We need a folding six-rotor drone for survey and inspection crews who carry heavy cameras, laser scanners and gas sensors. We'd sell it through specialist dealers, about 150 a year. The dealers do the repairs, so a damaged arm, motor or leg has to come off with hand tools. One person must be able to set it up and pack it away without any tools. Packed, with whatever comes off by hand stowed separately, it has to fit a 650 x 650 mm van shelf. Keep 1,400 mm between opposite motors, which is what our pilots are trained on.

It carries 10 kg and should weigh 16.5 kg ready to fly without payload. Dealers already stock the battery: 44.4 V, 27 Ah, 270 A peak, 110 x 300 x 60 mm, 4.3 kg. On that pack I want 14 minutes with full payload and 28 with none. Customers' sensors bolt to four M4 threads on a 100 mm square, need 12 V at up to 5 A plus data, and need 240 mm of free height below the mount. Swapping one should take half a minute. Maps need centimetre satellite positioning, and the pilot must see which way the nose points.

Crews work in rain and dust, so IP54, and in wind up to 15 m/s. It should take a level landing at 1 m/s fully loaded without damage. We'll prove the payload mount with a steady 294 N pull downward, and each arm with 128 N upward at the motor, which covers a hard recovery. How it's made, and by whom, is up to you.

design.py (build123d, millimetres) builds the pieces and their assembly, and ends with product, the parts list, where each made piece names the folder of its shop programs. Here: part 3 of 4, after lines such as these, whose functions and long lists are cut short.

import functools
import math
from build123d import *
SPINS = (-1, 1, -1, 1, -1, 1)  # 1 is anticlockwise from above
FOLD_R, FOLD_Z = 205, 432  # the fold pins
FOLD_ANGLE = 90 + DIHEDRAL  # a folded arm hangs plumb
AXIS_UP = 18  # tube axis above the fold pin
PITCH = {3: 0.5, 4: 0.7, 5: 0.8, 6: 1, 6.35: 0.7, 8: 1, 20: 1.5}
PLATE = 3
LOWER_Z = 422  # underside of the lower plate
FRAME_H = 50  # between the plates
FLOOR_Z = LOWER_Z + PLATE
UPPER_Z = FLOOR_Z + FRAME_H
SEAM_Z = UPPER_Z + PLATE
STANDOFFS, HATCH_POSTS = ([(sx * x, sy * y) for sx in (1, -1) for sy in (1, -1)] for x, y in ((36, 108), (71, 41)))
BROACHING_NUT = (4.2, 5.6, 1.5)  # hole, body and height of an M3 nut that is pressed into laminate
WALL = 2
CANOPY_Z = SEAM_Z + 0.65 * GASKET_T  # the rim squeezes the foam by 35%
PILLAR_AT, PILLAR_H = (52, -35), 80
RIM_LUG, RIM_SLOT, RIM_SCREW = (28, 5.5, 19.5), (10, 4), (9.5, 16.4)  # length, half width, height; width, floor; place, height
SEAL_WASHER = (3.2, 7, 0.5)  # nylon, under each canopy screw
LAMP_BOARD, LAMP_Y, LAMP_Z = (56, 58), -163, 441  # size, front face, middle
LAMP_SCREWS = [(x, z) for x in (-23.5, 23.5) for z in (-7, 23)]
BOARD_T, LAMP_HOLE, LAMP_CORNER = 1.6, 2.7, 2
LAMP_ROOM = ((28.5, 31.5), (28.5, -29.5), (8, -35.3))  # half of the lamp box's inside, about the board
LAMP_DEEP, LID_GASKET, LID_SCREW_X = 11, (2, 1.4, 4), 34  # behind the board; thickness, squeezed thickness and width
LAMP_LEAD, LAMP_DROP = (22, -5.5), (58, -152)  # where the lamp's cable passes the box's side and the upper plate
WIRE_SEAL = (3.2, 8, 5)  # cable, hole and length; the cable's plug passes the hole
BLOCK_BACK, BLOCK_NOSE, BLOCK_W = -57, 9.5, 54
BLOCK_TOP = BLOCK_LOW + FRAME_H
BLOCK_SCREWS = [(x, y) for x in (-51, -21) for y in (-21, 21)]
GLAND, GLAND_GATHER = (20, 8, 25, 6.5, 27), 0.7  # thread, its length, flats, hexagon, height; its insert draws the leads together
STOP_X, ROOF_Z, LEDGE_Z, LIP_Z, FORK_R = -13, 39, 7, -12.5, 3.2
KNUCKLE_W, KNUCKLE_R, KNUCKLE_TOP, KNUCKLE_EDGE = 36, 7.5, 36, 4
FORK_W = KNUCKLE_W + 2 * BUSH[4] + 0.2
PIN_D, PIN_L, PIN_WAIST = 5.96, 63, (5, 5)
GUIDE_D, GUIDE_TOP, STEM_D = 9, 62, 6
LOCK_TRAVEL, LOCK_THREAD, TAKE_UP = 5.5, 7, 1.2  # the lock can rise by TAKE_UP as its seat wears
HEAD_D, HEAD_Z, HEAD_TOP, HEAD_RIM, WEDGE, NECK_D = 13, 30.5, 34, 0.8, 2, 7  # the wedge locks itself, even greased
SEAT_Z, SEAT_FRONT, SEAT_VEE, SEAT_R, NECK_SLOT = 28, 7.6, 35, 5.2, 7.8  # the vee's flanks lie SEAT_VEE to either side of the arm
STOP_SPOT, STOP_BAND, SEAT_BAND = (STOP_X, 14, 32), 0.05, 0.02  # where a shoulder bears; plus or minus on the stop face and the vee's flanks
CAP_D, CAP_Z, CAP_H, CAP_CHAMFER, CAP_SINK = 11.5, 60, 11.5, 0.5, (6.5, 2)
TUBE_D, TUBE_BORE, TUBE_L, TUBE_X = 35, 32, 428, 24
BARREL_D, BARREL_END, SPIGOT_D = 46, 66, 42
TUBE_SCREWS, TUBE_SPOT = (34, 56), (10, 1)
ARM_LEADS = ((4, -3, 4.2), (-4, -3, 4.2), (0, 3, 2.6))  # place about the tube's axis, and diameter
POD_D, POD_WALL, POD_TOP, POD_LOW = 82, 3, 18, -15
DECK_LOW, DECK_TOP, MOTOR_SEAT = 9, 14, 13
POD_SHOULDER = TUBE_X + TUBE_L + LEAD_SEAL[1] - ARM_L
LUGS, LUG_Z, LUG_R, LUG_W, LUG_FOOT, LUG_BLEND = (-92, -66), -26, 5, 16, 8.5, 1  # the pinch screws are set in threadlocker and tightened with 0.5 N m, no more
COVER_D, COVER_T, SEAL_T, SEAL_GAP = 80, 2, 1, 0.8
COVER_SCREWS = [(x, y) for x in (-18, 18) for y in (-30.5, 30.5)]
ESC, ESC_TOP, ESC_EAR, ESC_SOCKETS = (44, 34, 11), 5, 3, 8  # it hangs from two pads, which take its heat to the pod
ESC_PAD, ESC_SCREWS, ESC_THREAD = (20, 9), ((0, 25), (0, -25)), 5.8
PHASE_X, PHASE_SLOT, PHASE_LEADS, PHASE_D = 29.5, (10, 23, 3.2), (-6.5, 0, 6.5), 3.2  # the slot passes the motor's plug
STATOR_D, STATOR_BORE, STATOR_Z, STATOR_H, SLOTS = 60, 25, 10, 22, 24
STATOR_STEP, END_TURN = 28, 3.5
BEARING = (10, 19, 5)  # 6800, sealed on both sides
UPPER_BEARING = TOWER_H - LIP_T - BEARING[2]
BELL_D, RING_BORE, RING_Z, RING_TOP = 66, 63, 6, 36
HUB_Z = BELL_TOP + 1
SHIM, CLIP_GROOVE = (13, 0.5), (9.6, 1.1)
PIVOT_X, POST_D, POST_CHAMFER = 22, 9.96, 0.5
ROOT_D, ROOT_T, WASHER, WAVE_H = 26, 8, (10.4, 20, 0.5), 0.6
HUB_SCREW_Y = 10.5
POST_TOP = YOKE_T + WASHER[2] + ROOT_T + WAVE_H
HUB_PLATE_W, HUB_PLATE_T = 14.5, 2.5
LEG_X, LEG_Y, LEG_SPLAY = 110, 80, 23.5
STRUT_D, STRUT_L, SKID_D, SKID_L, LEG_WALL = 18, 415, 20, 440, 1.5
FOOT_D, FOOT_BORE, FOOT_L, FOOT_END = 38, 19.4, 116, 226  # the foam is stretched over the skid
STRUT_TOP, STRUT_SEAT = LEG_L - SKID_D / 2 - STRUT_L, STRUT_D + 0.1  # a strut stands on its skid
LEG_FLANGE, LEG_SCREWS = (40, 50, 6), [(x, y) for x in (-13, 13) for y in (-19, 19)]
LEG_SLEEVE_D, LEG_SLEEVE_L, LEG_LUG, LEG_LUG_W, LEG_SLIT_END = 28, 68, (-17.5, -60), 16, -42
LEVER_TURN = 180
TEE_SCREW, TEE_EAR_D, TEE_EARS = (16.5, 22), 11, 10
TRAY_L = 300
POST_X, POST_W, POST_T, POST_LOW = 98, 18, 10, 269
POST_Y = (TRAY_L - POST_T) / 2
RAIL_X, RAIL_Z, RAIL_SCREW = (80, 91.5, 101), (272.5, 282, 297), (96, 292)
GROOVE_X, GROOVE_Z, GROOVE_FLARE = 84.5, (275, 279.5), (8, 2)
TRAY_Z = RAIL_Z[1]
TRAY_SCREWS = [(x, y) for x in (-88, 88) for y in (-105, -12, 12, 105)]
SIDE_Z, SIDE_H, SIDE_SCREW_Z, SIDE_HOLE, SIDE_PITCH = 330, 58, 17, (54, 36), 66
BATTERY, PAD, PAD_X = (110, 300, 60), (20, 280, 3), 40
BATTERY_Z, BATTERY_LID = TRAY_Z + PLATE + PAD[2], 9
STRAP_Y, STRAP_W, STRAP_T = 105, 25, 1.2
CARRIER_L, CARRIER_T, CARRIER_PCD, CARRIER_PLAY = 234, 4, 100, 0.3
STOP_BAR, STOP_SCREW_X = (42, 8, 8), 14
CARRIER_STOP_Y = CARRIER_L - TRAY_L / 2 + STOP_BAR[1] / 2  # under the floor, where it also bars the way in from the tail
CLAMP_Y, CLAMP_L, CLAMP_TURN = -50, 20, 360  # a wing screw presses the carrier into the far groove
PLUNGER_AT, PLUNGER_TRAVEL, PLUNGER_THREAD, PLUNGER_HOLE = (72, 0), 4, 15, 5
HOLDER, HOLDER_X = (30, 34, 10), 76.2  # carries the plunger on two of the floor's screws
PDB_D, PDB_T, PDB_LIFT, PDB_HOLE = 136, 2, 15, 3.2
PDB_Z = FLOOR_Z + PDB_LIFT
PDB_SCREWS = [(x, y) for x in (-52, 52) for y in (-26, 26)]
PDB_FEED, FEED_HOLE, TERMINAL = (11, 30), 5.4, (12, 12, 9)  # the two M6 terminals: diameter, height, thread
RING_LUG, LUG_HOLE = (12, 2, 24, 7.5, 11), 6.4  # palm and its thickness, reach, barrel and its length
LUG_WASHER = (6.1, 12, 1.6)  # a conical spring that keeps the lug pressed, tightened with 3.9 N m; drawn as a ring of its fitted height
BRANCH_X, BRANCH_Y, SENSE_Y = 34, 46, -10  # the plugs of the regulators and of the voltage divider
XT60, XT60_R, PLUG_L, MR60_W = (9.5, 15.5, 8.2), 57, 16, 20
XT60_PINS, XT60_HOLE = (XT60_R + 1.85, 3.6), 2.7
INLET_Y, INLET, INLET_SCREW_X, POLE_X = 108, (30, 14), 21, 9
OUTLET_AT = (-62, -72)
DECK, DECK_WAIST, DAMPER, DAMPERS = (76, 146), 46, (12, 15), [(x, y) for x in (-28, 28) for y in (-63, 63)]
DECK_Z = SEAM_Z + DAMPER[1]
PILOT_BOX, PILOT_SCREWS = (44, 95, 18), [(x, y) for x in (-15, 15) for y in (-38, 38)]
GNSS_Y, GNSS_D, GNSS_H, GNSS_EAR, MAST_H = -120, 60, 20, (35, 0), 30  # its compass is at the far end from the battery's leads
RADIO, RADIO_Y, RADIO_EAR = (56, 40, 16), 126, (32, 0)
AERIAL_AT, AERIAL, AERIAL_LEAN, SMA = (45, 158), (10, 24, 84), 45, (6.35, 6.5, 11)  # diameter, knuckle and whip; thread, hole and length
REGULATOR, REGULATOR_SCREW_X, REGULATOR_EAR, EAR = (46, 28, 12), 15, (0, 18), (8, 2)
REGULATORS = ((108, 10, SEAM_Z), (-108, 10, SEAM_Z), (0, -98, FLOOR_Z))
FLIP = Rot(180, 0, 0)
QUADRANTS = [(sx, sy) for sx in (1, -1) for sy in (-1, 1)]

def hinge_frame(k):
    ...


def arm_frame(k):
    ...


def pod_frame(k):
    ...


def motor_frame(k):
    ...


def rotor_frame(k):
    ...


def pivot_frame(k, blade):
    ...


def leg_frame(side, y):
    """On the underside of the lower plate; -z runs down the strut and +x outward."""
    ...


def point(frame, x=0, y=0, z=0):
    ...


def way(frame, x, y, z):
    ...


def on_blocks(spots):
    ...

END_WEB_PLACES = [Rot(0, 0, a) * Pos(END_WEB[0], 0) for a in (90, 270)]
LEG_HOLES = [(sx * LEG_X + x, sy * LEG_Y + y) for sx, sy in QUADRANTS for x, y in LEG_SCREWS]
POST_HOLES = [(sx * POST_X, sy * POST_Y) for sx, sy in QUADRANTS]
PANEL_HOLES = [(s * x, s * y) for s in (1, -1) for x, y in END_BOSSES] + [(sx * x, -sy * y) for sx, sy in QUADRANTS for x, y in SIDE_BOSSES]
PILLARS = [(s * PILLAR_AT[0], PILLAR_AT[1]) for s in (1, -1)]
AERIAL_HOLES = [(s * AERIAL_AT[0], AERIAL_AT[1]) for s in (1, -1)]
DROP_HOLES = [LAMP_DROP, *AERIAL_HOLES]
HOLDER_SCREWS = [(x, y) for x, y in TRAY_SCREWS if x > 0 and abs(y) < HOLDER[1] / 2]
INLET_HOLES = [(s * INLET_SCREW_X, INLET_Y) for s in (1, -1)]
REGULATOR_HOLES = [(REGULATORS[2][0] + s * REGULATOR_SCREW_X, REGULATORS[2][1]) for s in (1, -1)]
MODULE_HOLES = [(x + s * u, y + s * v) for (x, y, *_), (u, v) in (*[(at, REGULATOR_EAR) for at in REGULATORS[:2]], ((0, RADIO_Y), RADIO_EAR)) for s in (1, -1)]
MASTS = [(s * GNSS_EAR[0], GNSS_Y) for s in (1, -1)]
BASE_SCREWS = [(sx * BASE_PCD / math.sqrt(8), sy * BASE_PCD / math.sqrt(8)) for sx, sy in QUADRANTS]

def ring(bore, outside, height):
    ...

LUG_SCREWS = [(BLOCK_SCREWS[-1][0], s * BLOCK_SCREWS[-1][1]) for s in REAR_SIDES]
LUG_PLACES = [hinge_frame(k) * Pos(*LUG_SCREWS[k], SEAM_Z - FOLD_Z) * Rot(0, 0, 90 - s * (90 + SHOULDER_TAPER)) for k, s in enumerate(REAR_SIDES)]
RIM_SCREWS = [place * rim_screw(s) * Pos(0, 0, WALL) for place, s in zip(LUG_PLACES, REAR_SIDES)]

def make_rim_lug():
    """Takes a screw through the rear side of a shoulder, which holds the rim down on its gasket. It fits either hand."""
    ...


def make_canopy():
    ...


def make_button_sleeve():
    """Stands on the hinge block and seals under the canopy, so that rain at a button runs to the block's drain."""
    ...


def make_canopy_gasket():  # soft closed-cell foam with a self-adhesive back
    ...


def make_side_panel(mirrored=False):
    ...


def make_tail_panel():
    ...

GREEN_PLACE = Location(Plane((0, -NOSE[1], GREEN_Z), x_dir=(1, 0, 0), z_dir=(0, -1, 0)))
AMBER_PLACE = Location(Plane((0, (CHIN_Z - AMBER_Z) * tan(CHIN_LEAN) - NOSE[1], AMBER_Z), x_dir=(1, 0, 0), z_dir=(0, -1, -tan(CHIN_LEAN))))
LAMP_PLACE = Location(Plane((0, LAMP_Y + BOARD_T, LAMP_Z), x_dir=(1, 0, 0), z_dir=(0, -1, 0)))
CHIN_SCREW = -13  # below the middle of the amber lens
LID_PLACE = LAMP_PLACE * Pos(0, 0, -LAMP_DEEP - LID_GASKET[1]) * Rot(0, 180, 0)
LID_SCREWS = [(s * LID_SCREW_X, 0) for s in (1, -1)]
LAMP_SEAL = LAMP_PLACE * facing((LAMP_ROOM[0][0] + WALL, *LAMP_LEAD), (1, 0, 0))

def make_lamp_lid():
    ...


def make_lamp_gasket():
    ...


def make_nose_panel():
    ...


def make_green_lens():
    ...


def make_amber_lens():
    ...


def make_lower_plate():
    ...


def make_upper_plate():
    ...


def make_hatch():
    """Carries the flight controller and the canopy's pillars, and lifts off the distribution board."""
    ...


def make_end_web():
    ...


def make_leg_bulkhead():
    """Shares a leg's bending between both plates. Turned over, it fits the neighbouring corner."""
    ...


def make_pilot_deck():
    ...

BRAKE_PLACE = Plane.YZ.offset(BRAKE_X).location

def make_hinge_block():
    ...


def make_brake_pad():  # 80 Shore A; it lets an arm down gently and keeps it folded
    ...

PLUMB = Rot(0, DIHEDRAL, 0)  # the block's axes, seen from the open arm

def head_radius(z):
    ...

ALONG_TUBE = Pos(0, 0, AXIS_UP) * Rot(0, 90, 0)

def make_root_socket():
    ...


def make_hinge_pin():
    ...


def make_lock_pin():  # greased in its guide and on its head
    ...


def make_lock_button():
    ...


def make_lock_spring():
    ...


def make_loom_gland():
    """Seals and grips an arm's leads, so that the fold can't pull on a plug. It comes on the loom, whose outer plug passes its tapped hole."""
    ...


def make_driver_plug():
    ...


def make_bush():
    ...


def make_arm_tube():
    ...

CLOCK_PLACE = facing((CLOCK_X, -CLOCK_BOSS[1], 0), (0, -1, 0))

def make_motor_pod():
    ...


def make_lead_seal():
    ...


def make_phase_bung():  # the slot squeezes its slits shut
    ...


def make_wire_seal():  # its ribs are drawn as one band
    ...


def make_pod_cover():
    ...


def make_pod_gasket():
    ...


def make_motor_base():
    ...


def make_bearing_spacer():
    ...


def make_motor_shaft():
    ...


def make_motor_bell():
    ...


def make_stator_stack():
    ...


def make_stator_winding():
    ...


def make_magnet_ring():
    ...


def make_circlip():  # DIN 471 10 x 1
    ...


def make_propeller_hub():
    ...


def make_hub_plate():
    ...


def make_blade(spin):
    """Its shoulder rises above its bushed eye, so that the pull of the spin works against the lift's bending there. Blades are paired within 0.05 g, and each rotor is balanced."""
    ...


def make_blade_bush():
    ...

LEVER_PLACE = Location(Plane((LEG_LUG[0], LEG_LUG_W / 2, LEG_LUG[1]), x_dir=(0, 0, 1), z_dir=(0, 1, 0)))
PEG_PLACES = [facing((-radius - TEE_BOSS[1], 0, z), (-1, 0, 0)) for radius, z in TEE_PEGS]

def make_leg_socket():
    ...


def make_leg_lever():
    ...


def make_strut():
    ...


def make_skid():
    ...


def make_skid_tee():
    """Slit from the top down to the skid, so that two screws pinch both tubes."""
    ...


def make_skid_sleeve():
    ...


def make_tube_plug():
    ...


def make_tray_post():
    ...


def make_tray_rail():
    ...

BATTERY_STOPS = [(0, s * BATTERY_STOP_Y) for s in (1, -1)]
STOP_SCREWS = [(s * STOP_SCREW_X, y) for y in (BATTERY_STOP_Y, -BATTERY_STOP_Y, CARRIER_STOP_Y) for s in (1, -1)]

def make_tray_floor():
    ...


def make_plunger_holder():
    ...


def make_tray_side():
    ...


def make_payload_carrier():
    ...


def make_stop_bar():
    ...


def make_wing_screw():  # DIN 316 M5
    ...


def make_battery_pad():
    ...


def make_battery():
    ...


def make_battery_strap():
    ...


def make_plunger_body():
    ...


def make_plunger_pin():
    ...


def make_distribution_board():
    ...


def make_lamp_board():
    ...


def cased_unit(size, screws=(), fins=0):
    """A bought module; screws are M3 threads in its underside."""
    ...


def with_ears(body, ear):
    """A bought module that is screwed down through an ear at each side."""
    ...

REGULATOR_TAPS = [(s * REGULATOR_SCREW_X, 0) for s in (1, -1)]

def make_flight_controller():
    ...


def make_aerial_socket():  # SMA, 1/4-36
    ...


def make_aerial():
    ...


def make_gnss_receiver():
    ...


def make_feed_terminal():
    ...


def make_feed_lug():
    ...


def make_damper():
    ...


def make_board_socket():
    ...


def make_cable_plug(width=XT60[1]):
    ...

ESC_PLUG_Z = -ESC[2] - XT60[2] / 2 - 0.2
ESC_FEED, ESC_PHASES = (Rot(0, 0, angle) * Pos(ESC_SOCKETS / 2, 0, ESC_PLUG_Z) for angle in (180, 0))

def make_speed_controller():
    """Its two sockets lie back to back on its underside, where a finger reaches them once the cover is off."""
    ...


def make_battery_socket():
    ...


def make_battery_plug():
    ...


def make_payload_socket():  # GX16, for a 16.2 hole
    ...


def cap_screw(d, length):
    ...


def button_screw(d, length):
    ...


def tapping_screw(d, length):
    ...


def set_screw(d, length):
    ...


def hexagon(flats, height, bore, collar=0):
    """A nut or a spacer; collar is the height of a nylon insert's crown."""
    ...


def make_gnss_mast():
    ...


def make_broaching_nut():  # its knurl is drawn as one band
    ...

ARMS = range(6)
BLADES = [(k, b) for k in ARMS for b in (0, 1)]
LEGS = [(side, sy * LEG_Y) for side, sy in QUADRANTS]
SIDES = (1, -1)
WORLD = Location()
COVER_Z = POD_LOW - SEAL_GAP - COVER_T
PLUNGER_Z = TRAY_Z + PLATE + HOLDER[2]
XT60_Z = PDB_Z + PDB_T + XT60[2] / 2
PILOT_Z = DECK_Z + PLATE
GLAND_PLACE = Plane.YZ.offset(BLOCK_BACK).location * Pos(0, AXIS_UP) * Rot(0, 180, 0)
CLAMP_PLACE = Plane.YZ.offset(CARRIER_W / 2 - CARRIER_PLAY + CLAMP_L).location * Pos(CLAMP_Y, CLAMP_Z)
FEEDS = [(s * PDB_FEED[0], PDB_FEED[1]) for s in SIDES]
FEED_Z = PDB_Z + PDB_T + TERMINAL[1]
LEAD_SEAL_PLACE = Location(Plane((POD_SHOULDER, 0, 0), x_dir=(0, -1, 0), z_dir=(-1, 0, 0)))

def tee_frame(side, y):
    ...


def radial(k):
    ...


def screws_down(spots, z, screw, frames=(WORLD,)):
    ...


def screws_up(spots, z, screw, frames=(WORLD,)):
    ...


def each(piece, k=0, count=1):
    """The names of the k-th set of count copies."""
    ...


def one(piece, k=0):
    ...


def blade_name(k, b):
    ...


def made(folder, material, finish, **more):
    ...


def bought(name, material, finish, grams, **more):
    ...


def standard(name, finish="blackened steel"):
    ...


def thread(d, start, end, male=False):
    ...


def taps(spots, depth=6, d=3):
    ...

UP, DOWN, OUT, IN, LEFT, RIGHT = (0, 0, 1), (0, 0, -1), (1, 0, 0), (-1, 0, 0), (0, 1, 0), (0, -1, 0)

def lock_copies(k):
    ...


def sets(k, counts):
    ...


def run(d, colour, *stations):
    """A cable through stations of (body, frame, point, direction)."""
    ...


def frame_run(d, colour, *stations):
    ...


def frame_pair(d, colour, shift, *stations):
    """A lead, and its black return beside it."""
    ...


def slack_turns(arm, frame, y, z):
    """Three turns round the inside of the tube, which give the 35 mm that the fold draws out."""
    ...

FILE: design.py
def arm_cables(k):
    """Supply pair and signal lead from the body to a speed controller, with a plug at each end, and the motor's three phases with theirs."""
    arm, spoke, a, pod = f"arm {k + 1}", radial(k), arm_frame(k), pod_frame(k)
    plug_x, plug_z, level = ESC_SOCKETS / 2 + PLUG_L, ESC_TOP + ESC_PLUG_Z, FOLD_Z + AXIS_UP
    x, y, _ = way(spoke, *OUT)
    s, port = math.copysign(1, x), 25 * y
    starts = [[("frame", spoke, (r, XT60_PINS[1] * side, XT60_Z + rise), OUT) for r, rise in ((XT60_R + XT60[0] + PLUG_L, 0), (102, 7))] for side in SIDES]
    starts.append([("frame", WORLD, (s * PILOT_BOX[0] / 2, port, PILOT_Z + 9), (s, 0, 0)), ("frame", WORLD, (s * 33, port, PILOT_Z - 2), DOWN),
                   ("frame", WORLD, (s * 33, port, SEAM_Z), DOWN), ("frame", spoke, (62, 0, 464), OUT), ("frame", spoke, (98, 0, 461), OUT)])
    through_block = ((BLOCK_BACK - GLAND[4] - 1, GLAND_GATHER), (BLOCK_BACK + GLAND[1] + 1, GLAND_GATHER), (STOP_X - 8, 1))
    cables = []
    for start, (y, z, d), colour in zip(starts, ARM_LEADS, ("red", "black", "white")):
        cables.append(run(d, colour, *start, *[("frame", spoke, (FOLD_R + x, y * spread, level + z * spread), OUT) for x, spread in through_block],
                          (arm, a, (TUBE_X, y, AXIS_UP + z), OUT), *slack_turns(arm, a, y, z),
                          *[(arm, pod, (POD_SHOULDER + x, y, z), OUT) for x in (-4, 3)], (arm, pod, (-plug_x, 0.9 * y, plug_z + 1 + z / 3), OUT)))
    for y, colour in zip(PHASE_LEADS, ("blue", "yellow", "orange")):
        cables.append(run(PHASE_D, colour, (arm, pod, (plug_x, y, plug_z), OUT), *[(arm, pod, (PHASE_X, y, z), UP) for z in (0, DECK_TOP)],
                          (arm, pod, (PHASE_X - 2, y, MOTOR_SEAT + STATOR_Z - END_TURN), (-1, 0, 2))))
    return cables


def lamp_cable():
    """Four cores of 28 AWG from the flight controller to the lamp board's plug, with a loop that lets the nose panel come off."""
    (x, y), side = LAMP_DROP, LAMP_ROOM[0][0] + WALL
    box_y, box_z = LAMP_Y + BOARD_T - LAMP_LEAD[1], LAMP_Z + LAMP_LEAD[0]
    return frame_run(WIRE_SEAL[0], "green", ((PILOT_BOX[0] / 2, -42, PILOT_Z + 9), OUT), ((46, -70, PILOT_Z + 9), RIGHT), ((x, y + 16, SEAM_Z + 20), RIGHT),
                     ((x, y, SEAM_Z + 2), DOWN), ((x, y, UPPER_Z - 4), DOWN), ((x + 4, y - 2, 440), DOWN), ((x - 6, box_y, 430), IN), ((side + 11.5, box_y, 450), UP),
                     ((side + 1.5, box_y, box_z), IN), ((11, box_y, box_z), IN), ((0, box_y - 3, LAMP_Z + 10), DOWN))


def aerial_cable(s):
    x, y = s * AERIAL_AT[0], AERIAL_AT[1]
    return frame_run(WIRE_SEAL[0], "brown", ((s * RADIO[0] / 2, RADIO_Y + 9, SEAM_Z + 11), (s, 0, 0)), ((x, y - 10, SEAM_Z + 13), LEFT), ((x, y, SEAM_Z + 2), DOWN), ((x, y, FLOOR_Z + 10), DOWN))


def body_cables():
    top, side, lead = PDB_Z + PDB_T, PILOT_BOX[0] / 2, BATTERY_Z + 33
    cables = []
    for s, colour in ((1, "red"), (-1, "black")):
        x, lug = s * POLE_X, FEED_Z + RING_LUG[3] / 2
        cables += [
            frame_run(7, colour, ((x, BATTERY[1] / 2, lead), LEFT), ((x, 178, lead + 24), UP), ((x, 154, lead + 48), RIGHT), ((x, INLET_Y + 24, lead + 48), RIGHT), ((x, INLET_Y, FLOOR_Z - 32), UP)),
            frame_run(7, colour, ((x, INLET_Y, FLOOR_Z + 10), UP), ((x, INLET_Y - 24, lug), RIGHT), ((s * PDB_FEED[0], PDB_FEED[1] + RING_LUG[2], lug), RIGHT))]
        end, y = s * (REGULATORS[0][0] - REGULATOR[0] / 2), REGULATORS[0][1]
        cables += [
            *frame_pair(2, "red", (0, 2.2, 0), ((s * BRANCH_X, y, top + 9), UP), ((s * BRANCH_X, y, SEAM_Z - 4), UP), ((s * (BRANCH_X + 12), y - 2, SEAM_Z + 7), (s, 0, 0)), ((end, y - 2, SEAM_Z + 6), (s, 0, 0))),
            *frame_pair(2, "orange", (0, 2.2, 0), ((end, y + 8, SEAM_Z + 6), (-s, 0, 0)), ((s * side, 36, PILOT_Z + 9), (-s, 0, 0)))]
    x, y, _ = REGULATORS[2]
    outlet = FLOOR_Z + 12
    return cables + [
        *frame_pair(2, "red", (2.2, 0, 0), ((0, -BRANCH_Y, top + 9), UP), ((0, -BRANCH_Y - 12, top + 21), RIGHT), ((0, -74, top + 16), (0, -2, -1)), ((0, y + 4, FLOOR_Z + REGULATOR[2]), DOWN)),
        *frame_pair(2, "orange", (0, 2.2, 0), ((x - REGULATOR[0] / 2, y, FLOOR_Z + 7), IN), ((-44, y + 4, 444), (-1, 0.6, 1)), ((OUTLET_AT[0] + 7, OUTLET_AT[1] - 12, 453), (-1, 1.5, 0)), ((OUTLET_AT[0] + 1, OUTLET_AT[1] - 2, outlet), DOWN)),
        frame_run(2.6, "blue", ((-side, -31, PILOT_Z + 9), IN), ((-33, -31, PILOT_Z - 2), DOWN), ((-33, -31, SEAM_Z), DOWN), ((-42, -55, 470), (-1, -2, 0)), ((OUTLET_AT[0] - 2, OUTLET_AT[1] + 1, outlet), DOWN)),
        lamp_cable(), aerial_cable(1), aerial_cable(-1),
        frame_run(2.6, "white", ((-BRANCH_X, SENSE_Y, top + 9), UP), ((-BRANCH_X, SENSE_Y, PILOT_Z - 2), UP), ((-side, SENSE_Y, PILOT_Z + 9), OUT)),
        frame_run(3.5, "black", ((0, GNSS_Y + GNSS_D / 2, SEAM_Z + MAST_H + 6), LEFT), ((0, -PILOT_BOX[1] / 2, PILOT_Z + 10), LEFT)),
        frame_run(3.5, "black", ((0, RADIO_Y - RADIO[1] / 2, SEAM_Z + 9), RIGHT), ((0, 74, PILOT_Z + 9), RIGHT), ((0, PILOT_BOX[1] / 2, PILOT_Z + 10), RIGHT))]


def pose(prefix, value, names=ARMS):
    return {f"{prefix} {n + 1}": value for n in names}


if __name__ == "__main__":
    hinges, arms, pods = [hinge_frame(k) for k in ARMS], [arm_frame(k) for k in ARMS], [pod_frame(k) for k in ARMS]
    motors, rotors = [motor_frame(k) for k in ARMS], [rotor_frame(k) for k in ARMS]
    pivots = [pivot_frame(k, b) for k, b in BLADES]
    legs, tees = [leg_frame(*leg) for leg in LEGS], [tee_frame(*leg) for leg in LEGS]
    skid_ends = [tee_frame(side, 0) * Rot(90 * end, 0, 0) for side in SIDES for end in SIDES]
    canopy_screws = [Pos(x, y, SEAM_Z + PILLAR_H + WALL) for x, y in PILLARS] + RIM_SCREWS
    halves = [Rot(0, 0, 0), Rot(0, 0, 180)]
    upright = Pos(0, 0, FLOOR_Z + FRAME_H / 2) * Rot(90, 90, 0) * Pos(0, 0, -PLATE / 2)

    def copies(piece, places, at=WORLD):
        return [place * at * piece for place in places]

    def standing(piece, spots, z):
        return [Pos(x, y, z) * piece for x, y in spots]

    assembly = Compound(children=[
        Pos(0, 0, LOWER_Z) * make_lower_plate(),  # Lower plate-1
        Pos(0, 0, UPPER_Z) * make_upper_plate(),  # Upper plate-1
        Pos(0, 0, UPPER_Z) * make_hatch(),  # Hatch-1
        *screws_down(HATCH_POSTS, SEAM_Z, button_screw(3, 10)),  # Hatch screw
        *copies(make_leg_bulkhead(), [Pos(0, 0, FLOOR_Z + FRAME_H / 2) * turn for turn in (*halves, FLIP, Rot(0, 180, 0))], Pos(LEG_X, LEG_Y)),  # Leg bulkhead
        *screws_down(LEG_HOLES, SEAM_Z, button_screw(4, 12)),  # Bulkhead screw
        *copies(make_end_web(), END_WEB_PLACES, upright),  # End web
        *standing(hexagon(5.5, FRAME_H, 3), STANDOFFS + HATCH_POSTS, FLOOR_Z),  # Frame standoff
        *screws_up(STANDOFFS + HATCH_POSTS, LOWER_Z, button_screw(3, 10)),  # Standoff screw
        *screws_down(STANDOFFS, SEAM_Z, button_screw(3, 10)),  # Standoff screw
        *copies(make_hinge_block(), hinges),  # Hinge block
        *screws_up(on_blocks(BLOCK_SCREWS), LOWER_Z, button_screw(4, 12)),  # Block screw
        *[Pos(0, 0, SEAM_Z - FOLD_Z) * hinges[k] * Pos(spot) * button_screw(4, 12) for k in ARMS for spot in BLOCK_SCREWS if spot != LUG_SCREWS[k]],  # Block screw
        *copies(make_rim_lug(), LUG_PLACES),  # Rim lug
        *copies(button_screw(4, 16), LUG_PLACES, Pos(0, 0, RIM_SLOT[1])),  # Lug screw

        *copies(make_bush(), [h * half for h in hinges for half in halves], Pos(0, FORK_W / 2) * Rot(90, 0, 0)),  # Hinge bush
        *copies(make_loom_gland(), hinges, GLAND_PLACE),  # Loom gland
        *copies(make_brake_pad(), hinges, BRAKE_PLACE),  # Brake pad
        *standing(make_driver_plug(), POST_HOLES, SEAM_Z),  # Driver plug
        *copies(make_lock_pin(), hinges),  # Lock pin
        *copies(make_lock_spring(), hinges, Pos(0, 0, BLOCK_TOP)),  # Lock spring
        *copies(make_lock_button(), hinges, Pos(0, 0, CAP_Z)),  # Lock button
        *copies(button_screw(3, 8), hinges, Pos(0, 0, CAP_Z + CAP_H - CAP_SINK[1])),  # Button screw

        Pos(0, 0, CANOPY_Z) * make_canopy(),  # Canopy-1
        Pos(0, 0, SEAM_Z) * make_canopy_gasket(),  # Canopy gasket-1
        *standing(hexagon(5.5, PILLAR_H, 3), PILLARS, SEAM_Z),  # Canopy pillar
        *screws_up(PILLARS, UPPER_Z, button_screw(3, 10)),  # Pillar screw
        *copies(ring(*SEAL_WASHER), canopy_screws),  # Canopy washer
        *copies(button_screw(3, 8), canopy_screws, Pos(0, 0, SEAL_WASHER[2])),  # Canopy screw
        *copies(make_button_sleeve(), hinges, Pos(0, 0, BLOCK_TOP)),  # Button sleeve
        make_nose_panel(),  # Nose panel-1
        Rot(0, 0, 180) * make_tail_panel(),  # Tail panel-1
        *copies(make_side_panel(), halves),  # Side panel A
        *copies(make_side_panel(mirrored=True), halves),  # Side panel B
        *screws_down(PANEL_HOLES, SEAM_Z, tapping_screw(2.9, 9.5)),  # Panel screw
        GREEN_PLACE * make_green_lens(),  # Green lens-1
        AMBER_PLACE * make_amber_lens(),  # Amber lens-1
        AMBER_PLACE * Pos(0, CHIN_SCREW) * tapping_screw(2.2, 6.5),  # Chin screw-1
        LAMP_PLACE * make_lamp_board(),  # Lamp board-1
        *screws_up(LAMP_SCREWS, 0, tapping_screw(2.2, 6.5), [LAMP_PLACE]),  # Lamp screw
        LID_PLACE * make_lamp_lid(),  # Lamp lid-1
        LID_PLACE * Pos(0, 0, -LID_GASKET[0]) * make_lamp_gasket(),  # Lamp gasket-1
        *screws_down(LID_SCREWS, PLATE, tapping_screw(2.2, 9.5), [LID_PLACE]),  # Lid screw
        *copies(make_wire_seal(), [LAMP_SEAL, *[Pos(x, y, SEAM_Z) for x, y in DROP_HOLES]]),  # Wire seal

        *copies(make_root_socket(), arms),  # Root socket
        *copies(make_hinge_pin(), arms, Rot(90, 0, 0)),  # Hinge pin
        *copies(set_screw(4, 5), arms, Pos(0, 0, -PIN_WAIST[0] / 2 - 5) * FLIP),  # Pin screw
        *copies(make_arm_tube(), arms, ALONG_TUBE * Pos(0, 0, TUBE_X)),  # Arm tube
        *screws_up([(x, 0) for x in TUBE_SCREWS], AXIS_UP - BARREL_D / 2 + TUBE_SPOT[1], button_screw(4, 6), arms),  # Tube screw
        *copies(make_motor_pod(), pods),  # Motor pod
        *copies(cap_screw(4, 16), [pod * Pos(x, -LUG_W / 2, LUG_Z) for pod in pods for x in LUGS], Rot(90, 0, 0)),  # Pod pinch screw
        *copies(button_screw(4, 6), pods, CLOCK_PLACE),  # Clocking screw
        *copies(make_lead_seal(), pods, LEAD_SEAL_PLACE),  # Lead seal
        *copies(make_phase_bung(), pods, Pos(0, 0, DECK_LOW)),  # Phase bung
        *copies(make_pod_gasket(), pods, Pos(0, 0, POD_LOW - SEAL_GAP)),  # Pod gasket
        *copies(make_pod_cover(), pods, Pos(0, 0, COVER_Z)),  # Pod cover
        *screws_up(COVER_SCREWS, COVER_Z, button_screw(3, 8), pods),  # Cover screw
        *copies(make_speed_controller(), pods, Pos(0, 0, ESC_TOP)),  # Speed controller
        *screws_up(ESC_SCREWS, ESC_TOP - ESC_EAR, button_screw(3, 8), pods),  # Controller screw
        *copies(make_cable_plug(), pods, Pos(0, 0, ESC_TOP) * ESC_FEED),  # Controller plug
        *copies(make_cable_plug(MR60_W), pods, Pos(0, 0, ESC_TOP) * ESC_PHASES),  # Phase plug
        *copies(make_motor_base(), motors),  # Motor base
        *screws_up(BASE_SCREWS, DECK_LOW, button_screw(4, 8), pods),  # Motor screw
        *copies(make_stator_stack(), motors, Pos(0, 0, STATOR_Z)),  # Stator stack
        *copies(make_stator_winding(), motors, Pos(0, 0, STATOR_Z)),  # Stator winding
        *copies(ring(SHIM[0] + 0.2, *BEARING[1:]), [m * Pos(0, 0, z) for m in motors for z in (UPPER_BEARING, 0)]),  # Bearing outer ring
        *copies(ring(BEARING[0], SHIM[0] + 0.1, BEARING[2]), [m * Pos(0, 0, z) for m in motors for z in (UPPER_BEARING, 0)]),  # Bearing inner ring
        *copies(make_bearing_spacer(), motors, Pos(0, 0, BEARING[2])),  # Bearing spacer
        *copies(make_motor_shaft(), rotors),  # Motor shaft
        *copies(ring(BEARING[0], *SHIM), rotors, Pos(0, 0, -SHIM[1])),  # Shaft shim
        *copies(make_circlip(), rotors, Pos(0, 0, -SHIM[1] - 1)),  # Shaft circlip
        *copies(make_motor_bell(), rotors),  # Motor bell
        *copies(make_magnet_ring(), rotors, Pos(0, 0, RING_Z)),  # Magnet ring
        *copies(make_propeller_hub(), rotors, Pos(0, 0, HUB_Z)),  # Propeller hub
        *screws_down([(0, HUB_SCREW_Y), (0, -HUB_SCREW_Y)], HUB_Z + POST_TOP, cap_screw(3, 20), rotors),  # Hub screw
        *copies(make_hub_plate(), rotors, Pos(0, 0, HUB_Z + POST_TOP)),  # Hub plate
        *screws_down([(PIVOT_X, 0), (-PIVOT_X, 0)], HUB_Z + POST_TOP + HUB_PLATE_T, button_screw(4, 12), rotors),  # Pivot screw
        *copies(cap_screw(5, 12), rotors, Pos(0, 0, HUB_Z + POST_TOP + HUB_PLATE_T)),  # Centre screw
        *copies(ring(*WASHER), pivots, Pos(0, 0, -ROOT_T / 2 - WASHER[2])),  # Blade washer
        *copies(ring(*WASHER[:2], WAVE_H), pivots, Pos(0, 0, ROOT_T / 2)),  # Wave washer
        *copies(make_blade(1), [pivot_frame(k, b) for k, b in BLADES if SPINS[k] > 0]),  # Blade CCW
        *copies(make_blade(-1), [pivot_frame(k, b) for k, b in BLADES if SPINS[k] < 0]),  # Blade CW
        *copies(make_blade_bush(), pivots),  # Blade bush

        *copies(make_leg_socket(), legs),  # Leg socket
        *screws_up(LEG_HOLES, LOWER_Z - LEG_FLANGE[2], button_screw(4, 16)),  # Leg screw
        *copies(make_leg_lever(), legs, LEVER_PLACE),  # Leg lever
        *copies(make_strut(), legs, Pos(0, 0, -STRUT_TOP - STRUT_L)),  # Strut
        *copies(make_skid_tee(), tees),  # Skid tee
        *copies(cap_screw(4, 16), [tee * Pos(TEE_EARS / 2, s * TEE_SCREW[0], TEE_SCREW[1]) for tee in tees for s in SIDES], Rot(0, 90, 0)),  # Tee screw
        *copies(hexagon(7, 5, 4, 1.8), [tee * Pos(-TEE_EARS / 2, s * TEE_SCREW[0], TEE_SCREW[1]) for tee in tees for s in SIDES], Rot(0, -90, 0)),  # Tee nut
        *copies(tapping_screw(2.9, 9.5), [tee * place for tee in tees for place in PEG_PLACES]),  # Peg screw
        *copies(make_skid(), skid_ends[::2]),  # Skid
        *copies(make_skid_sleeve(), skid_ends, Pos(0, 0, FOOT_END - FOOT_L)),  # Skid sleeve
        *copies(make_tube_plug(), skid_ends, Pos(0, 0, SKID_L / 2)),  # Skid plug

        *copies(make_tray_post(), [Pos(sx * POST_X, sy * POST_Y) * Rot(0, 0, 90 - 90 * sx) for sx, sy in QUADRANTS], Rot(90, 0, 0)),  # Tray post
        *screws_down(POST_HOLES, FLOOR_Z, button_screw(5, 12)),  # Post screw
        *copies(make_tray_rail(), halves),  # Tray rail
        *copies(button_screw(4, 20), [Pos(sx * RAIL_SCREW[0], sy * TRAY_L / 2, RAIL_SCREW[1]) * Rot(-90 * sy, 0, 0) for sx, sy in QUADRANTS]),  # Rail screw
        *copies(make_tray_side(), halves, Pos(POST_X + POST_W / 2, 0, SIDE_Z) * Rot(90, 90, 0)),  # Tray side
        *copies(button_screw(3, 10), [half * Pos(POST_X + POST_W / 2 + PLATE, a * POST_Y, SIDE_Z + b * SIDE_SCREW_Z) for half in halves for a, b in QUADRANTS], Rot(0, 90, 0)),  # Side screw
        Pos(0, 0, TRAY_Z) * make_tray_floor(),  # Tray floor-1
        *screws_down([spot for spot in TRAY_SCREWS if spot not in HOLDER_SCREWS], TRAY_Z + PLATE, button_screw(3, 10)),  # Floor screw
        *standing(make_battery_pad(), [(PAD_X, 0), (-PAD_X, 0)], TRAY_Z + PLATE),  # Battery pad
        Pos(0, 0, BATTERY_Z) * make_battery(),  # Battery-1
        *standing(make_battery_strap(), [(0, STRAP_Y), (0, -STRAP_Y)], TRAY_Z),  # Battery strap
        *standing(make_stop_bar(), BATTERY_STOPS, TRAY_Z + PLATE),  # Battery stop
        Pos(-CARRIER_PLAY, 0, GROOVE_Z[0]) * make_payload_carrier(),  # Payload carrier-1
        Pos(0, CARRIER_STOP_Y, TRAY_Z - STOP_BAR[2]) * make_stop_bar(),  # Carrier stop-1
        *screws_up(STOP_SCREWS[:4], TRAY_Z, button_screw(3, 10)),  # Stop screw
        *screws_down(STOP_SCREWS[4:], TRAY_Z + PLATE, button_screw(3, 10)),  # Stop screw
        CLAMP_PLACE * make_wing_screw(),  # Carrier clamp-1
        Pos(*PLUNGER_AT, PLUNGER_Z) * make_plunger_body(),  # Plunger body-1
        Pos(*PLUNGER_AT, PLUNGER_Z) * make_plunger_pin(),  # Plunger pin-1
        Pos(HOLDER_X, 0, TRAY_Z + PLATE) * make_plunger_holder(),  # Plunger holder-1
        *screws_down(HOLDER_SCREWS, PLUNGER_Z, button_screw(3, 20)),  # Holder screw

        Pos(0, 0, PDB_Z) * make_distribution_board(),  # Distribution board-1
        *standing(hexagon(5.5, PDB_LIFT, 3), PDB_SCREWS, FLOOR_Z),  # Board standoff
        *screws_up(PDB_SCREWS, LOWER_Z, button_screw(3, 10)),  # Spacer screw
        *screws_down(PDB_SCREWS, PDB_Z + PDB_T, button_screw(3, 8)),  # Board screw
        *copies(make_board_socket(), [radial(k) for k in ARMS], Pos(XT60_R, 0, XT60_Z)),  # Board socket
        *standing(make_feed_terminal(), FEEDS, PDB_Z + PDB_T),  # Feed terminal
        *copies(make_feed_lug(), [Pos(x, y, FEED_Z) for x, y in FEEDS], Rot(0, 0, 90)),  # Feed lug
        *standing(ring(*LUG_WASHER), FEEDS, FEED_Z + RING_LUG[1]),  # Feed washer
        *screws_down(FEEDS, FEED_Z + RING_LUG[1] + LUG_WASHER[2], button_screw(6, 12)),  # Feed screw
        *copies(make_cable_plug(), [radial(k) for k in ARMS], Pos(XT60_R + XT60[0], 0, XT60_Z)),  # Arm plug
        Pos(0, INLET_Y, FLOOR_Z) * make_battery_socket(),  # Battery socket-1
        *screws_up(INLET_HOLES, LOWER_Z, button_screw(3, 8)),  # Socket screw
        Pos(0, INLET_Y, FLOOR_Z - 18) * make_battery_plug(),  # Battery plug-1
        Pos(*OUTLET_AT, FLOOR_Z) * FLIP * make_payload_socket(),  # Payload socket-1
        Pos(*OUTLET_AT, LOWER_Z) * FLIP * hexagon(18, 2, 16),  # Payload socket nut-1
        *copies(with_ears(cased_unit(REGULATOR, fins=5), REGULATOR_EAR), [Pos(*at) for at in REGULATORS[:2]]),  # Avionics regulator
        Pos(*REGULATORS[2]) * cased_unit(REGULATOR, REGULATOR_TAPS, 5),  # Payload regulator-1
        *screws_up(DAMPERS, UPPER_Z, button_screw(3, 8)),  # Module screw
        *screws_up(REGULATOR_HOLES, LOWER_Z, button_screw(3, 8)),  # Module screw
        Pos(0, RADIO_Y, SEAM_Z) * with_ears(cased_unit(RADIO, fins=7), RADIO_EAR),  # Radio-1
        *standing(make_broaching_nut(), MODULE_HOLES + MASTS, UPPER_Z),  # Broaching nut
        *screws_down(MODULE_HOLES, SEAM_Z + EAR[1], button_screw(3, 8)),  # Ear screw
        *standing(make_aerial_socket(), AERIAL_HOLES, FLOOR_Z),  # Aerial socket
        *standing(hexagon(8, 2, SMA[0]), AERIAL_HOLES, LOWER_Z - 2),  # Aerial nut
        *copies(make_aerial(), [Pos(x, y, LOWER_Z - 2.5) * Rot(0, 0, 90 - s * 55) for s, (x, y) in zip(SIDES, AERIAL_HOLES)]),  # Aerial
        *standing(make_damper(), DAMPERS, SEAM_Z),  # Damper
        Pos(0, 0, DECK_Z) * make_pilot_deck(),  # Pilot deck-1
        *screws_down(DAMPERS, PILOT_Z, button_screw(3, 8)),  # Deck screw
        Pos(0, 0, PILOT_Z) * make_flight_controller(),  # Flight controller-1
        *screws_up(PILOT_SCREWS, DECK_Z, button_screw(3, 8)),  # Pilot screw
        *standing(make_gnss_mast(), MASTS, SEAM_Z),  # GNSS mast
        *screws_down(MASTS, SEAM_Z + MAST_H + EAR[1], button_screw(3, 8)),  # Mast screw
        Pos(0, GNSS_Y, SEAM_Z + MAST_H) * make_gnss_receiver(),  # GNSS receiver-1
    ])

    carbon, black, shell, bright = "#26272a plastic", "black anodised", "#303236 paint", "stainless steel"
    laminate, alloy, hard_alloy = "phenolic laminate", "aluminium 6061-T6", "aluminium 7075-T6"
    lined = "mild steel strip with sintered bronze and PTFE lining"
    motor = "frameless outrunner motor set 60 x 22, 24 slots, 28 poles, N42SH magnets, 150 KV, 50 V, 55 A"
    plunger = "index plunger M8x1, pin 4, travel 4, no rest position"
    blade_joints = [f"blade {k + 1}{'ab'[b]}" for k, b in BLADES]

    product = {
        "name": "Folding carbon fibre hexacopter",
        "yearly": 150,
        "pieces": {
            "Lower plate": made("lower_plate", laminate, carbon),
            "Upper plate": made("upper_plate", laminate, carbon),
            "Hatch": made("hatch", laminate, carbon),
            "Leg bulkhead": made("leg_bulkhead", "aluminium 6063-T6", black),
            "End web": made("end_web", laminate, carbon),
            "Pilot deck": made("pilot_deck", laminate, carbon),
            "Tray floor": made("tray_floor", laminate, carbon),
            "Tray side": made("tray_side", laminate, carbon),
            "Hinge block": made("hinge_block", alloy, black),
            "Root socket": made("root_socket", hard_alloy, black),
            "Hinge pin": made("hinge_pin", "stainless steel 420", bright),
            "Lock pin": made("lock_pin", "stainless steel 420", bright),
            "Lock button": made("lock_button", alloy, black),
            "Lock spring": made("lock_spring", "stainless steel 304", bright),
            "Canopy": made("canopy", "ASA", "#585b61 plastic"),
            "Canopy gasket": made("canopy_gasket", "foam", "black foam"),
            "Rim lug": made("rim_lug", "aluminium 6063-T6", "aluminium"),
            "Button sleeve": made("button_sleeve", "rubber NBR", "black rubber"),
            "Brake pad": made("brake_pad", "rubber NBR", "black rubber"),
            "Nose panel": made("nose_panel", "PA12", shell),
            "Tail panel": made("tail_panel", "PA12", shell),
            "Side panel A": made("side_panel_a", "ASA", shell),
            "Side panel B": made("side_panel_b", "ASA", shell),
            "Green lens": made("green_lens", "resin", "#18c840 plastic"),
            "Amber lens": made("amber_lens", "resin", "#f0a810 plastic"),
            "Lamp board": made("lamp_board", "FR4", "green"),
            "Lamp lid": made("lamp_lid", laminate, carbon),
            "Lamp gasket": made("lamp_gasket", "foam", "black foam"),
            "Distribution board": made("distribution_board", "FR4", "green"),
            "Motor pod": made("motor_pod", "aluminium A356", "#2b2c2f paint"),
            "Pod cover": made("pod_cover", alloy, black),
            "Pod gasket": made("pod_gasket", "rubber EPDM", "black rubber"),
            "Lead seal": made("lead_seal", "rubber EPDM", "black rubber"),
            "Phase bung": made("phase_bung", "rubber EPDM", "black rubber"),
            "Motor base": made("motor_base", hard_alloy, black),
            "Bearing spacer": made("bearing_spacer", alloy, "aluminium"),
            "Motor shaft": made("motor_shaft", "stainless steel 420", bright),
            "Motor bell": made("motor_bell", hard_alloy, black),
            "Propeller hub": made("propeller_hub", hard_alloy, black),
            "Hub plate": made("hub_plate", hard_alloy, black),
            "Blade CCW": made("blade_ccw", "PA6-GF30", "#333436 plastic"),
            "Blade CW": made("blade_cw", "PA6-GF30", "#333436 plastic"),
            "Leg socket": made("leg_socket", "aluminium A356", "#2b2c2f paint"),
            "Skid tee": made("skid_tee", "PA6-GF30", "black plastic"),
            "Skid sleeve": made("skid_sleeve", "foam", "black foam"),
            "Tray post": made("tray_post", alloy, black),
            "Tray rail": made("tray_rail", "aluminium 6063-T6", black),
            "Payload carrier": made("payload_carrier", alloy, black),
            "Carrier stop": made("stop_bar", alloy, "aluminium"),
            "Battery stop": made("stop_bar", alloy, "aluminium"),
            "Plunger holder": made("plunger_holder", alloy, black),
            "Battery pad": made("battery_pad", "rubber EPDM", "black rubber"),

            "Arm tube": bought("roll-wrapped carbon fibre tube 35 x 32 x 428, cut and drilled", "carbon fibre", carbon, 105),
            "Strut": bought("roll-wrapped carbon fibre tube 18 x 15 x 415, cut and drilled", "carbon fibre", carbon, 50),
            "Skid": bought("roll-wrapped carbon fibre tube 20 x 17 x 440, cut and drilled", "carbon fibre", carbon, 59),
            "Skid plug": bought("tube end plug or cap, plug for tube dia. 20 x 1-2", "polyethylene", "black plastic", 1.5),
            "Stator stack": bought(motor, "laminated silicon steel", "steel", 220),
            "Stator winding": bought(motor, "copper, varnished", "copper", 119),
            "Magnet ring": bought(motor, "steel ring with neodymium magnets", "#3a3b3e paint", 100),
            "Bearing outer ring": standard("BEARING 6800", bright),
            "Bearing inner ring": standard("BEARING 6800", bright),
            "Shaft shim": bought("shim ring 10 x 13 x 0.5, steel", "stainless steel", bright, 0.2),
            "Shaft circlip": bought("shaft circlip DIN 471 10 x 1, groove 9.6 x 1.1", "stainless spring steel", bright, 0.5, flexible=True),
            "Blade washer": bought("nylon shim washer 10.4 x 20 x 0.5", "PA66", "black plastic", 0.1),
            "Blade bush": bought("wrapped composite bush 10 x 12 x 8", lined, "tin-plated steel", 2.1),
            "Wave washer": bought("light three-wave spring 10.4 x 20, strip 0.25, free height 1.1, 70 N at 0.6", "stainless spring steel", bright, 0.4, flexible=True),
            "Loom gland": bought("cable gland M20 x 1.5 with a three-hole insert, nylon, IP68", "pa6", "light grey plastic", 13, threads=[thread(GLAND[0], (0, 0, 0), (0, 0, -GLAND[1]), True)]),
            "Driver plug": bought("ribbed blanking plug for a 10 mm hole", "rubber", "black rubber", 0.7),
            "Wire seal": bought("ribbed seal for an 8 mm hole and a cable of 2.8 to 3.4", "silicone", "green rubber", 0.3),
            "Leg lever": bought("adjustable clamping lever M5 x 16, lever 45 mm, zinc", "zinc die casting on a steel insert", "black powder coat", 36,
                                threads=[thread(5, (0, 0, 0), (0, 0, -LEG_LUG_W), True)]),
            "Carrier clamp": bought("wing screw M5 x 20, DIN 316, with a locking patch", "steel", "blackened steel", 8.7, threads=[thread(5, (0, 0, 0), (0, 0, -CLAMP_L), True)]),
            "Broaching nut": bought("broaching nut M3 with a knurled shank, for laminate, hole 4.2", "stainless steel", bright, 0.3, threads=[thread(3, (0, 0, -BROACHING_NUT[2]), (0, 0, BROACHING_NUT[2]))]),
            "Canopy washer": standard("NYLON M3", "black plastic"),
            "Hinge bush": bought("flanged composite bush 6 x 8 x 8, flange 12", lined, "tin-plated steel", 1.8),
            "Speed controller": bought("field-oriented speed controller, potted, 100 V 60 A, with XT60i and MR60 sockets", "aluminium case", black, 48),
            "Flight controller": bought("flight controller 5 V 3 W, two inertial units, barometers and compasses", "aluminium case", "orange anodised", 90, threads=taps(PILOT_SCREWS)),
            "GNSS receiver": bought("RTK satellite receiver with antenna and compass, 5 V 1 W", "plastic case", "white plastic", 60),
            "Radio": bought("control, telemetry and video radio with two aerial ports, 5 V 6 W", "aluminium case", "dark grey anodised", 55),
            "Aerial": bought("swivel dipole aerial 2.4 GHz, SMA", "plastic over brass", "black plastic", 9, threads=[thread(SMA[0], (0, 0, 0), (0, 0, -6))]),
            "Aerial socket": bought("SMA bulkhead socket for RG316 cable", "gilt brass", "brass", 2.5, threads=[thread(SMA[0], (0, 0, 0), (0, 0, -SMA[2]), True)]),
            "Aerial nut": bought("SMA panel nut 1/4-36", "gilt brass", "brass", 0.4, threads=taps([(0, 0)], 2, SMA[0])),
            "Avionics regulator": bought("step-down regulator, potted, 100 V to 5 V 5 A", "aluminium case", "blue anodised", 30),
            "Payload regulator": bought("step-down regulator, potted, 100 V to 12 V 5 A", "aluminium case", "blue anodised", 30, threads=taps(REGULATOR_TAPS)),
            "Battery": bought("semi-solid lithium battery pack 12S 44.4 V 27 Ah, 10 C peak, with 300 A fuse, protection board and thermistor", "cased cells", "#2c2d2f plastic", 4300),
            "Battery strap": bought("aramid battery strap 25 mm, hook and loop", "aramid webbing", "black fabric", 14, flexible=True),
            "Battery socket": bought("QS8 anti-spark connector, panel socket, 110 A, 300 A peak", "nylon and gilt copper", "black plastic", 26, threads=taps([(s * INLET_SCREW_X, 0) for s in SIDES])),
            "Battery plug": bought("QS8 anti-spark connector, cable plug, 110 A, 300 A peak", "nylon and gilt copper", "black plastic", 22),
            "Board socket": bought("XT60PW-F board socket, 60 A", "nylon and gilt brass", "yellow plastic", 5),
            "Arm plug": bought("XT60 cable plug, 60 A", "nylon and gilt brass", "yellow plastic", 4),
            "Controller plug": bought("XT60i cable plug, 60 A, with a signal pin", "nylon and gilt brass", "yellow plastic", 4),
            "Phase plug": bought("MR60 cable plug, three poles, 60 A", "nylon and gilt brass", "yellow plastic", 6),
            "Feed terminal": bought("reflow power terminal M6, 12 x 12, 250 A peak", "tinned brass", "tin", 9, threads=[thread(6, (0, 0, TERMINAL[1]), (0, 0, TERMINAL[1] - TERMINAL[2]))]),
            "Feed lug": bought("bare ring terminal 16 mm2, M6", "copper, tinned", "tin", 4.9),
            "Feed washer": bought("serrated conical spring lock washer M6, NF E 25-511 Z, 6.1 x 12 x 1.2, free height 1.85", "stainless spring steel", bright, 0.8),
            "Payload socket": bought("GX aviation connector, 16 mm panel socket, 5 pins, 125 V, 5 A", "zinc alloy, nickel plated", "nickel", 11, threads=[thread(16, (0, 0, 0), (0, 0, 11.5), True)]),
            "Payload socket nut": bought("panel nut M16x1", "brass, nickel plated", "nickel", 1.4, threads=taps([(0, 0)], 2, 16)),
            "Plunger body": bought(plunger, "steel", "blackened steel", 6, threads=[thread(8, (0, 0, -1), (0, 0, -PLUNGER_THREAD), True)]),
            "Plunger pin": bought(plunger, "steel pin with a pa6 knob", "black", 6),
            "Damper": bought("rubber buffer mount 12 x 15 M3, two tapped holes", "silicone on brass inserts", "blue rubber", 3, threads=taps([(0, 0)]) + [thread(3, (0, 0, DAMPER[1]), (0, 0, DAMPER[1] - 6))]),
            "Frame standoff": bought("hexagon standoff M3 x 50, female-female, aluminium", "aluminium", "red anodised", 2.8, threads=taps([(0, 0)], FRAME_H)),
            "Canopy pillar": bought("hexagon standoff M3 x 80, female-female, aluminium", "aluminium", "red anodised", 4.5, threads=taps([(0, 0)], PILLAR_H)),
            "Board standoff": bought("hexagon standoff M3 x 15, female-female, nylon", "nylon", "white plastic", 0.4, threads=taps([(0, 0)], PDB_LIFT)),
            "GNSS mast": bought("hexagon standoff M3 x 30, male-female, aluminium", "aluminium", "red anodised", 2,
                                threads=[thread(3, (0, 0, MAST_H), (0, 0, MAST_H - 8)), thread(3, (0, 0, 0), (0, 0, -6), True)]),
            "Tee nut": standard("ISO10511 M4"),
            "Pin screw": standard("ISO4026 M4x5"),
            "Chin screw": standard("TAPPING 2.2x6.5", bright),
            "Rail screw": standard("ISO7380 M4x20", bright),
            "Side screw": standard("ISO7380 M3x10", bright),
            # A2 stainless, blackened where they show; every screw in metal takes medium threadlocker, but for the lugs' screws and those turned by hand
            **{f"{use} screw": standard(size, bright) for size, uses in {
                "ISO7380 M3x8": ("Board", "Socket", "Module", "Ear", "Mast", "Deck", "Pilot", "Controller"),
                "ISO7380 M3x10": ("Standoff", "Pillar", "Hatch", "Spacer", "Stop"),
                "ISO7380 M4x8": ("Motor",),
                "ISO7380 M4x12": ("Block", "Bulkhead"),
                "ISO7380 M4x16": ("Lug",),
                "ISO7380 M5x12": ("Post",),
                "ISO7380 M6x12": ("Feed",),
                "TAPPING 2.2x6.5": ("Lamp",),
                "TAPPING 2.2x9.5": ("Lid",),
                "TAPPING 2.9x9.5": ("Panel",),
            }.items() for use in uses},
            **{f"{use} screw": standard(size, "black stainless steel") for size, uses in {
                "ISO7380 M3x8": ("Canopy", "Cover", "Button"),
                "ISO7380 M3x10": ("Floor",),
                "ISO7380 M3x20": ("Holder",),
                "ISO7380 M4x6": ("Tube", "Clocking"),
                "ISO7380 M4x12": ("Pivot",),
                "ISO7380 M4x16": ("Leg",),
                "ISO4762 M3x20": ("Hub",),
                "ISO4762 M4x16": ("Pod pinch", "Tee"),
                "ISO4762 M5x12": ("Centre",),
                "TAPPING 2.9x9.5": ("Peg",),
            }.items() for use in uses},
        },
        # the stop face from the lock's guide, and the vee's flanks from the shoulders: they set how far the lock's head rises
        "tolerances": {
            "Hinge block": {"general": "ISO 2768-mK", "datums": [[STOP_X, 0, BLOCK_TOP], [0, 0, (BLOCK_TOP + GUIDE_TOP) / 2], [0, (FORK_W + BLOCK_W) / 4, 0]],
                            "features": [{"at": list(STOP_SPOT), "place": STOP_BAND}]},
            "Root socket": {"general": "ISO 2768-mK", "datums": [point(PLUMB, *STOP_SPOT), [BARREL_END, 0, AXIS_UP], [0, KNUCKLE_W / 4, 0]],
                            "features": [{"at": point(PLUMB * Rot(0, 0, s * (90 + SEAT_VEE)), head_radius(HEAD_TOP), 0, HEAD_TOP), "place": SEAT_BAND} for s in SIDES]},
        },
        "bodies": {
            "frame": ["Lower plate-1"],
            **{f"lock {k + 1}": lock_copies(k) for k in ARMS},
            **{f"arm {k + 1}": sets(k, {"Root socket": 1, "Hinge pin": 1, "Pin screw": 1, "Arm tube": 1, "Tube screw": 2, "Motor pod": 1, "Pod pinch screw": 2, "Clocking screw": 1,
                                        "Lead seal": 1, "Phase bung": 1, "Controller plug": 1, "Phase plug": 1,
                                        "Pod gasket": 1, "Pod cover": 1, "Cover screw": 4, "Speed controller": 1, "Controller screw": 2, "Motor base": 1, "Motor screw": 4, "Stator stack": 1,
                                        "Stator winding": 1, "Bearing outer ring": 2, "Bearing spacer": 1}) for k in ARMS},
            **{f"rotor {k + 1}": sets(k, {"Motor bell": 1, "Magnet ring": 1, "Motor shaft": 1, "Bearing inner ring": 2, "Shaft shim": 1, "Shaft circlip": 1, "Propeller hub": 1,
                                          "Hub screw": 2, "Hub plate": 1, "Pivot screw": 2, "Centre screw": 1, "Blade washer": 2, "Wave washer": 2}) for k in ARMS},
            **{name: [blade_name(k, b), one("Blade bush", 2 * k + b)] for name, (k, b) in zip(blade_joints, BLADES)},
            **{f"leg {n + 1}": sets(n, {"Strut": 2, "Skid tee": 2, "Tee screw": 4, "Tee nut": 4, "Peg screw": 4, "Skid": 1, "Skid sleeve": 2, "Skid plug": 2}) for n in (0, 1)},
            **{f"lever {n + 1}": each("Leg lever", n) for n in range(4)},
            "carrier": ["Payload carrier-1"],
            "clamp": ["Carrier clamp-1"],
            "plunger": ["Plunger pin-1"],
        },

        "joins": [
            *[[one(a, k), one(b, k), how] for k in ARMS for a, b, how in (
                ("Arm tube", "Root socket", "glue"), ("Motor pod", "Arm tube", "clamp"), ("Stator stack", "Motor base", "glue"), ("Magnet ring", "Motor bell", "glue"),
                ("Motor shaft", "Motor bell", "press"), ("Brake pad", "Hinge block", "glue"))],
            # plugs are pushed home by hand and held by their contacts
            *[[one(a, k), one(b, k), "press"] for k in ARMS for a, b in (("Board socket", "Arm plug"), ("Speed controller", "Controller plug"), ("Speed controller", "Phase plug"))],
            ["Battery plug-1", "Battery socket-1", "press"],
            # the bushes are pressed; the bearings are a light push fit, their outer rings with retaining compound
            *[[one(a, n), one(b, n // 2), "press"] for n in range(12) for a, b in (
                ("Hinge bush", "Hinge block"), ("Bearing outer ring", "Motor base"), ("Bearing inner ring", "Motor shaft"))],
            *[[one("Blade bush", 2 * k + b), blade_name(k, b), "press"] for k, b in BLADES],
            *[[nut, "Upper plate-1", "press"] for nut in each("Broaching nut", 0, 8)],
            *[[part, "Distribution board-1", "solder"] for part in each("Board socket", 0, 6) + each("Feed terminal", 0, 2)],
            *[[one("Skid tee", n), one(tube, n // per), "clamp"] for n in range(4) for tube, per in (("Strut", 1), ("Skid", 2))],
            # a foam sleeve is stretched over its skid
            *[[one(piece, n), one("Skid", n // 2), how] for n in range(4) for piece, how in (("Skid sleeve", "press"), ("Skid plug", "press"))],
            *[[one("Battery pad", n), "Tray floor-1", "glue"] for n in (0, 1)],
            # the straps close with hook and loop
            *[[one("Battery strap", n), other, "tie"] for n in (0, 1) for other in ("Battery-1", "Tray floor-1")],
            ["Canopy gasket-1", "Upper plate-1", "glue"], ["Green lens-1", "Nose panel-1", "glue"], ["Amber lens-1", "Nose panel-1", "glue"], ["Lamp gasket-1", "Lamp lid-1", "glue"],
            *[[sleeve, "Upper plate-1", "glue"] for sleeve in each("Button sleeve", 0, 6)],
            # seals, bungs and plugs of rubber are pushed in by hand and held by their squeeze
            ["Wire seal-1", "Nose panel-1", "press"], *[[seal, "Upper plate-1", "press"] for seal in each("Wire seal", 0, 4)[1:] + each("Driver plug", 0, 4)],
            *[[one("Phase bung", k), one("Motor pod", k), "press"] for k in ARMS],
            # webs, bulkheads, blocks and sockets close the bay between the plates, all bedded in a sealant that carries no load and can be cut
            *[[web, plate, "glue"] for web in each("End web", 0, 2) for plate in ("Lower plate-1", "Upper plate-1")],
        ],
        "joints": [
            *[{"name": f"lever {n + 1}", "type": "screw", "on": "frame", "moves": f"lever {n + 1}", "at": point(leg * LEVER_PLACE), "axis": way(leg, *LEFT), "pitch": PITCH[5],
               "range": [0, LEVER_TURN]} for n, leg in enumerate(legs)],
            *[{"name": f"leg {n + 1}", "type": "slide", "on": "frame", "moves": f"leg {n + 1}", "at": point(leg_frame(side, 0)), "axis": way(leg_frame(side, 0), *DOWN), "range": [0, 600],
               "comes_out": True, "lifted": True, "after": pose("lever", LEVER_TURN, (2 * n, 2 * n + 1)), "holds_by": [one("Leg socket", 2 * n), one("Strut", 2 * n)]} for n, side in enumerate(SIDES)],
            *[{"name": f"lock {k + 1}", "type": "slide", "on": "frame", "moves": f"lock {k + 1}", "at": point(hinges[k], 0, 0, ROOF_Z), "axis": [0, 0, -1], "range": [0, LOCK_TRAVEL]} for k in ARMS],
            # the arm is raised against its stop to unload the lock; the aircraft is folded on its back, with its legs off
            *[{"name": f"fold {k + 1}", "type": "hinge", "on": "frame", "moves": f"arm {k + 1}", "at": point(hinges[k]), "axis": way(hinges[k], *LEFT), "range": [0, FOLD_ANGLE], "lifted": True,
               "after": {f"lock {k + 1}": LOCK_TRAVEL, **({f"leg {k // 3 + 1}": 600} if k % 3 == 0 else {})}, "holds_by": [one("Lock pin", k), one("Root socket", k)]} for k in ARMS],
            *[{"name": f"rotor {k + 1}", "type": "hinge", "on": f"arm {k + 1}", "moves": f"rotor {k + 1}", "at": point(motors[k]), "axis": way(motors[k], 0, 0, SPINS[k])} for k in ARMS],
            *[{"name": name, "type": "hinge", "on": f"rotor {k + 1}", "moves": name, "at": point(pivot_frame(k, b)), "axis": way(motors[k], *UP), "range": [-90, 90],
               "holds_by": [one("Wave washer", 2 * k + b), blade_name(k, b)]} for name, (k, b) in zip(blade_joints, BLADES)],
            {"name": "plunger", "type": "slide", "on": "frame", "moves": "plunger", "at": [*PLUNGER_AT, PLUNGER_Z], "axis": [0, 0, 1], "range": [0, PLUNGER_TRAVEL]},
            {"name": "clamp", "type": "screw", "on": "frame", "moves": "clamp", "at": point(CLAMP_PLACE), "axis": [1, 0, 0], "pitch": PITCH[5], "range": [0, 360 * CLAMP_L / PITCH[5]], "comes_out": True},
            {"name": "carrier", "type": "slide", "on": "frame", "moves": "carrier", "at": [0, 0, GROOVE_Z[0]], "axis": [0, -1, 0], "range": [0, CARRIER_L], "comes_out": True,
             "after": {"clamp": CLAMP_TURN, "plunger": PLUNGER_TRAVEL}, "holds_by": ["Plunger pin-1", "Payload carrier-1"]},
        ],
        "stops": [
            *[{"joint": f"fold {k + 1}", "at": at, "between": [one("Root socket", k), one("Hinge block", k)]} for k in ARMS for at in (0, FOLD_ANGLE)],
            *[{"joint": f"lock {k + 1}", "at": at, "between": [one(a, k), one(b, k)]} for k in ARMS for at, a, b in ((0, "Lock pin", "Root socket"), (LOCK_TRAVEL, "Lock button", "Hinge block"))],
            *[{"joint": name, "at": at, "between": [blade_name(k, b), one("Propeller hub", k)]} for name, (k, b) in zip(blade_joints, BLADES) for at in (-90, 90)],
            {"joint": "carrier", "at": 0, "between": ["Payload carrier-1", "Carrier stop-1"]},
        ],
        "bends": [[one("Brake pad", k), one("Root socket", k)] for k in ARMS],
        "springs": [{"copy": one("Lock spring", k), "from": ["frame", point(hinges[k], 0, 0, BLOCK_TOP)], "to": [f"lock {k + 1}", point(hinges[k], 0, 0, CAP_Z)]} for k in ARMS],
        # 150 KV gives 0.055 N m an ampere: 1.96 N m at 36 A, 3 N m at 55 A. At full load a rotor hovers with 47 N at 3,600 rpm and 1.5 N m;
        # 4,900 rpm and 2.8 N m give 86 N, 1.8 times that
        "drives": [{"joint": f"rotor {k + 1}", "by": [one("Stator stack", k), one("Magnet ring", k)], "rated": 1.96, "peak": 3, "speed": 4900 * 6, "brake": False} for k in ARMS],
        "tools": [{"on": "Payload carrier-1", "at": [0, 0, GROOVE_Z[0]], "payload_kg": 10}],
        "carries": [{"on": ["Payload carrier-1"], "newtons": 98}],
        "balances": True,
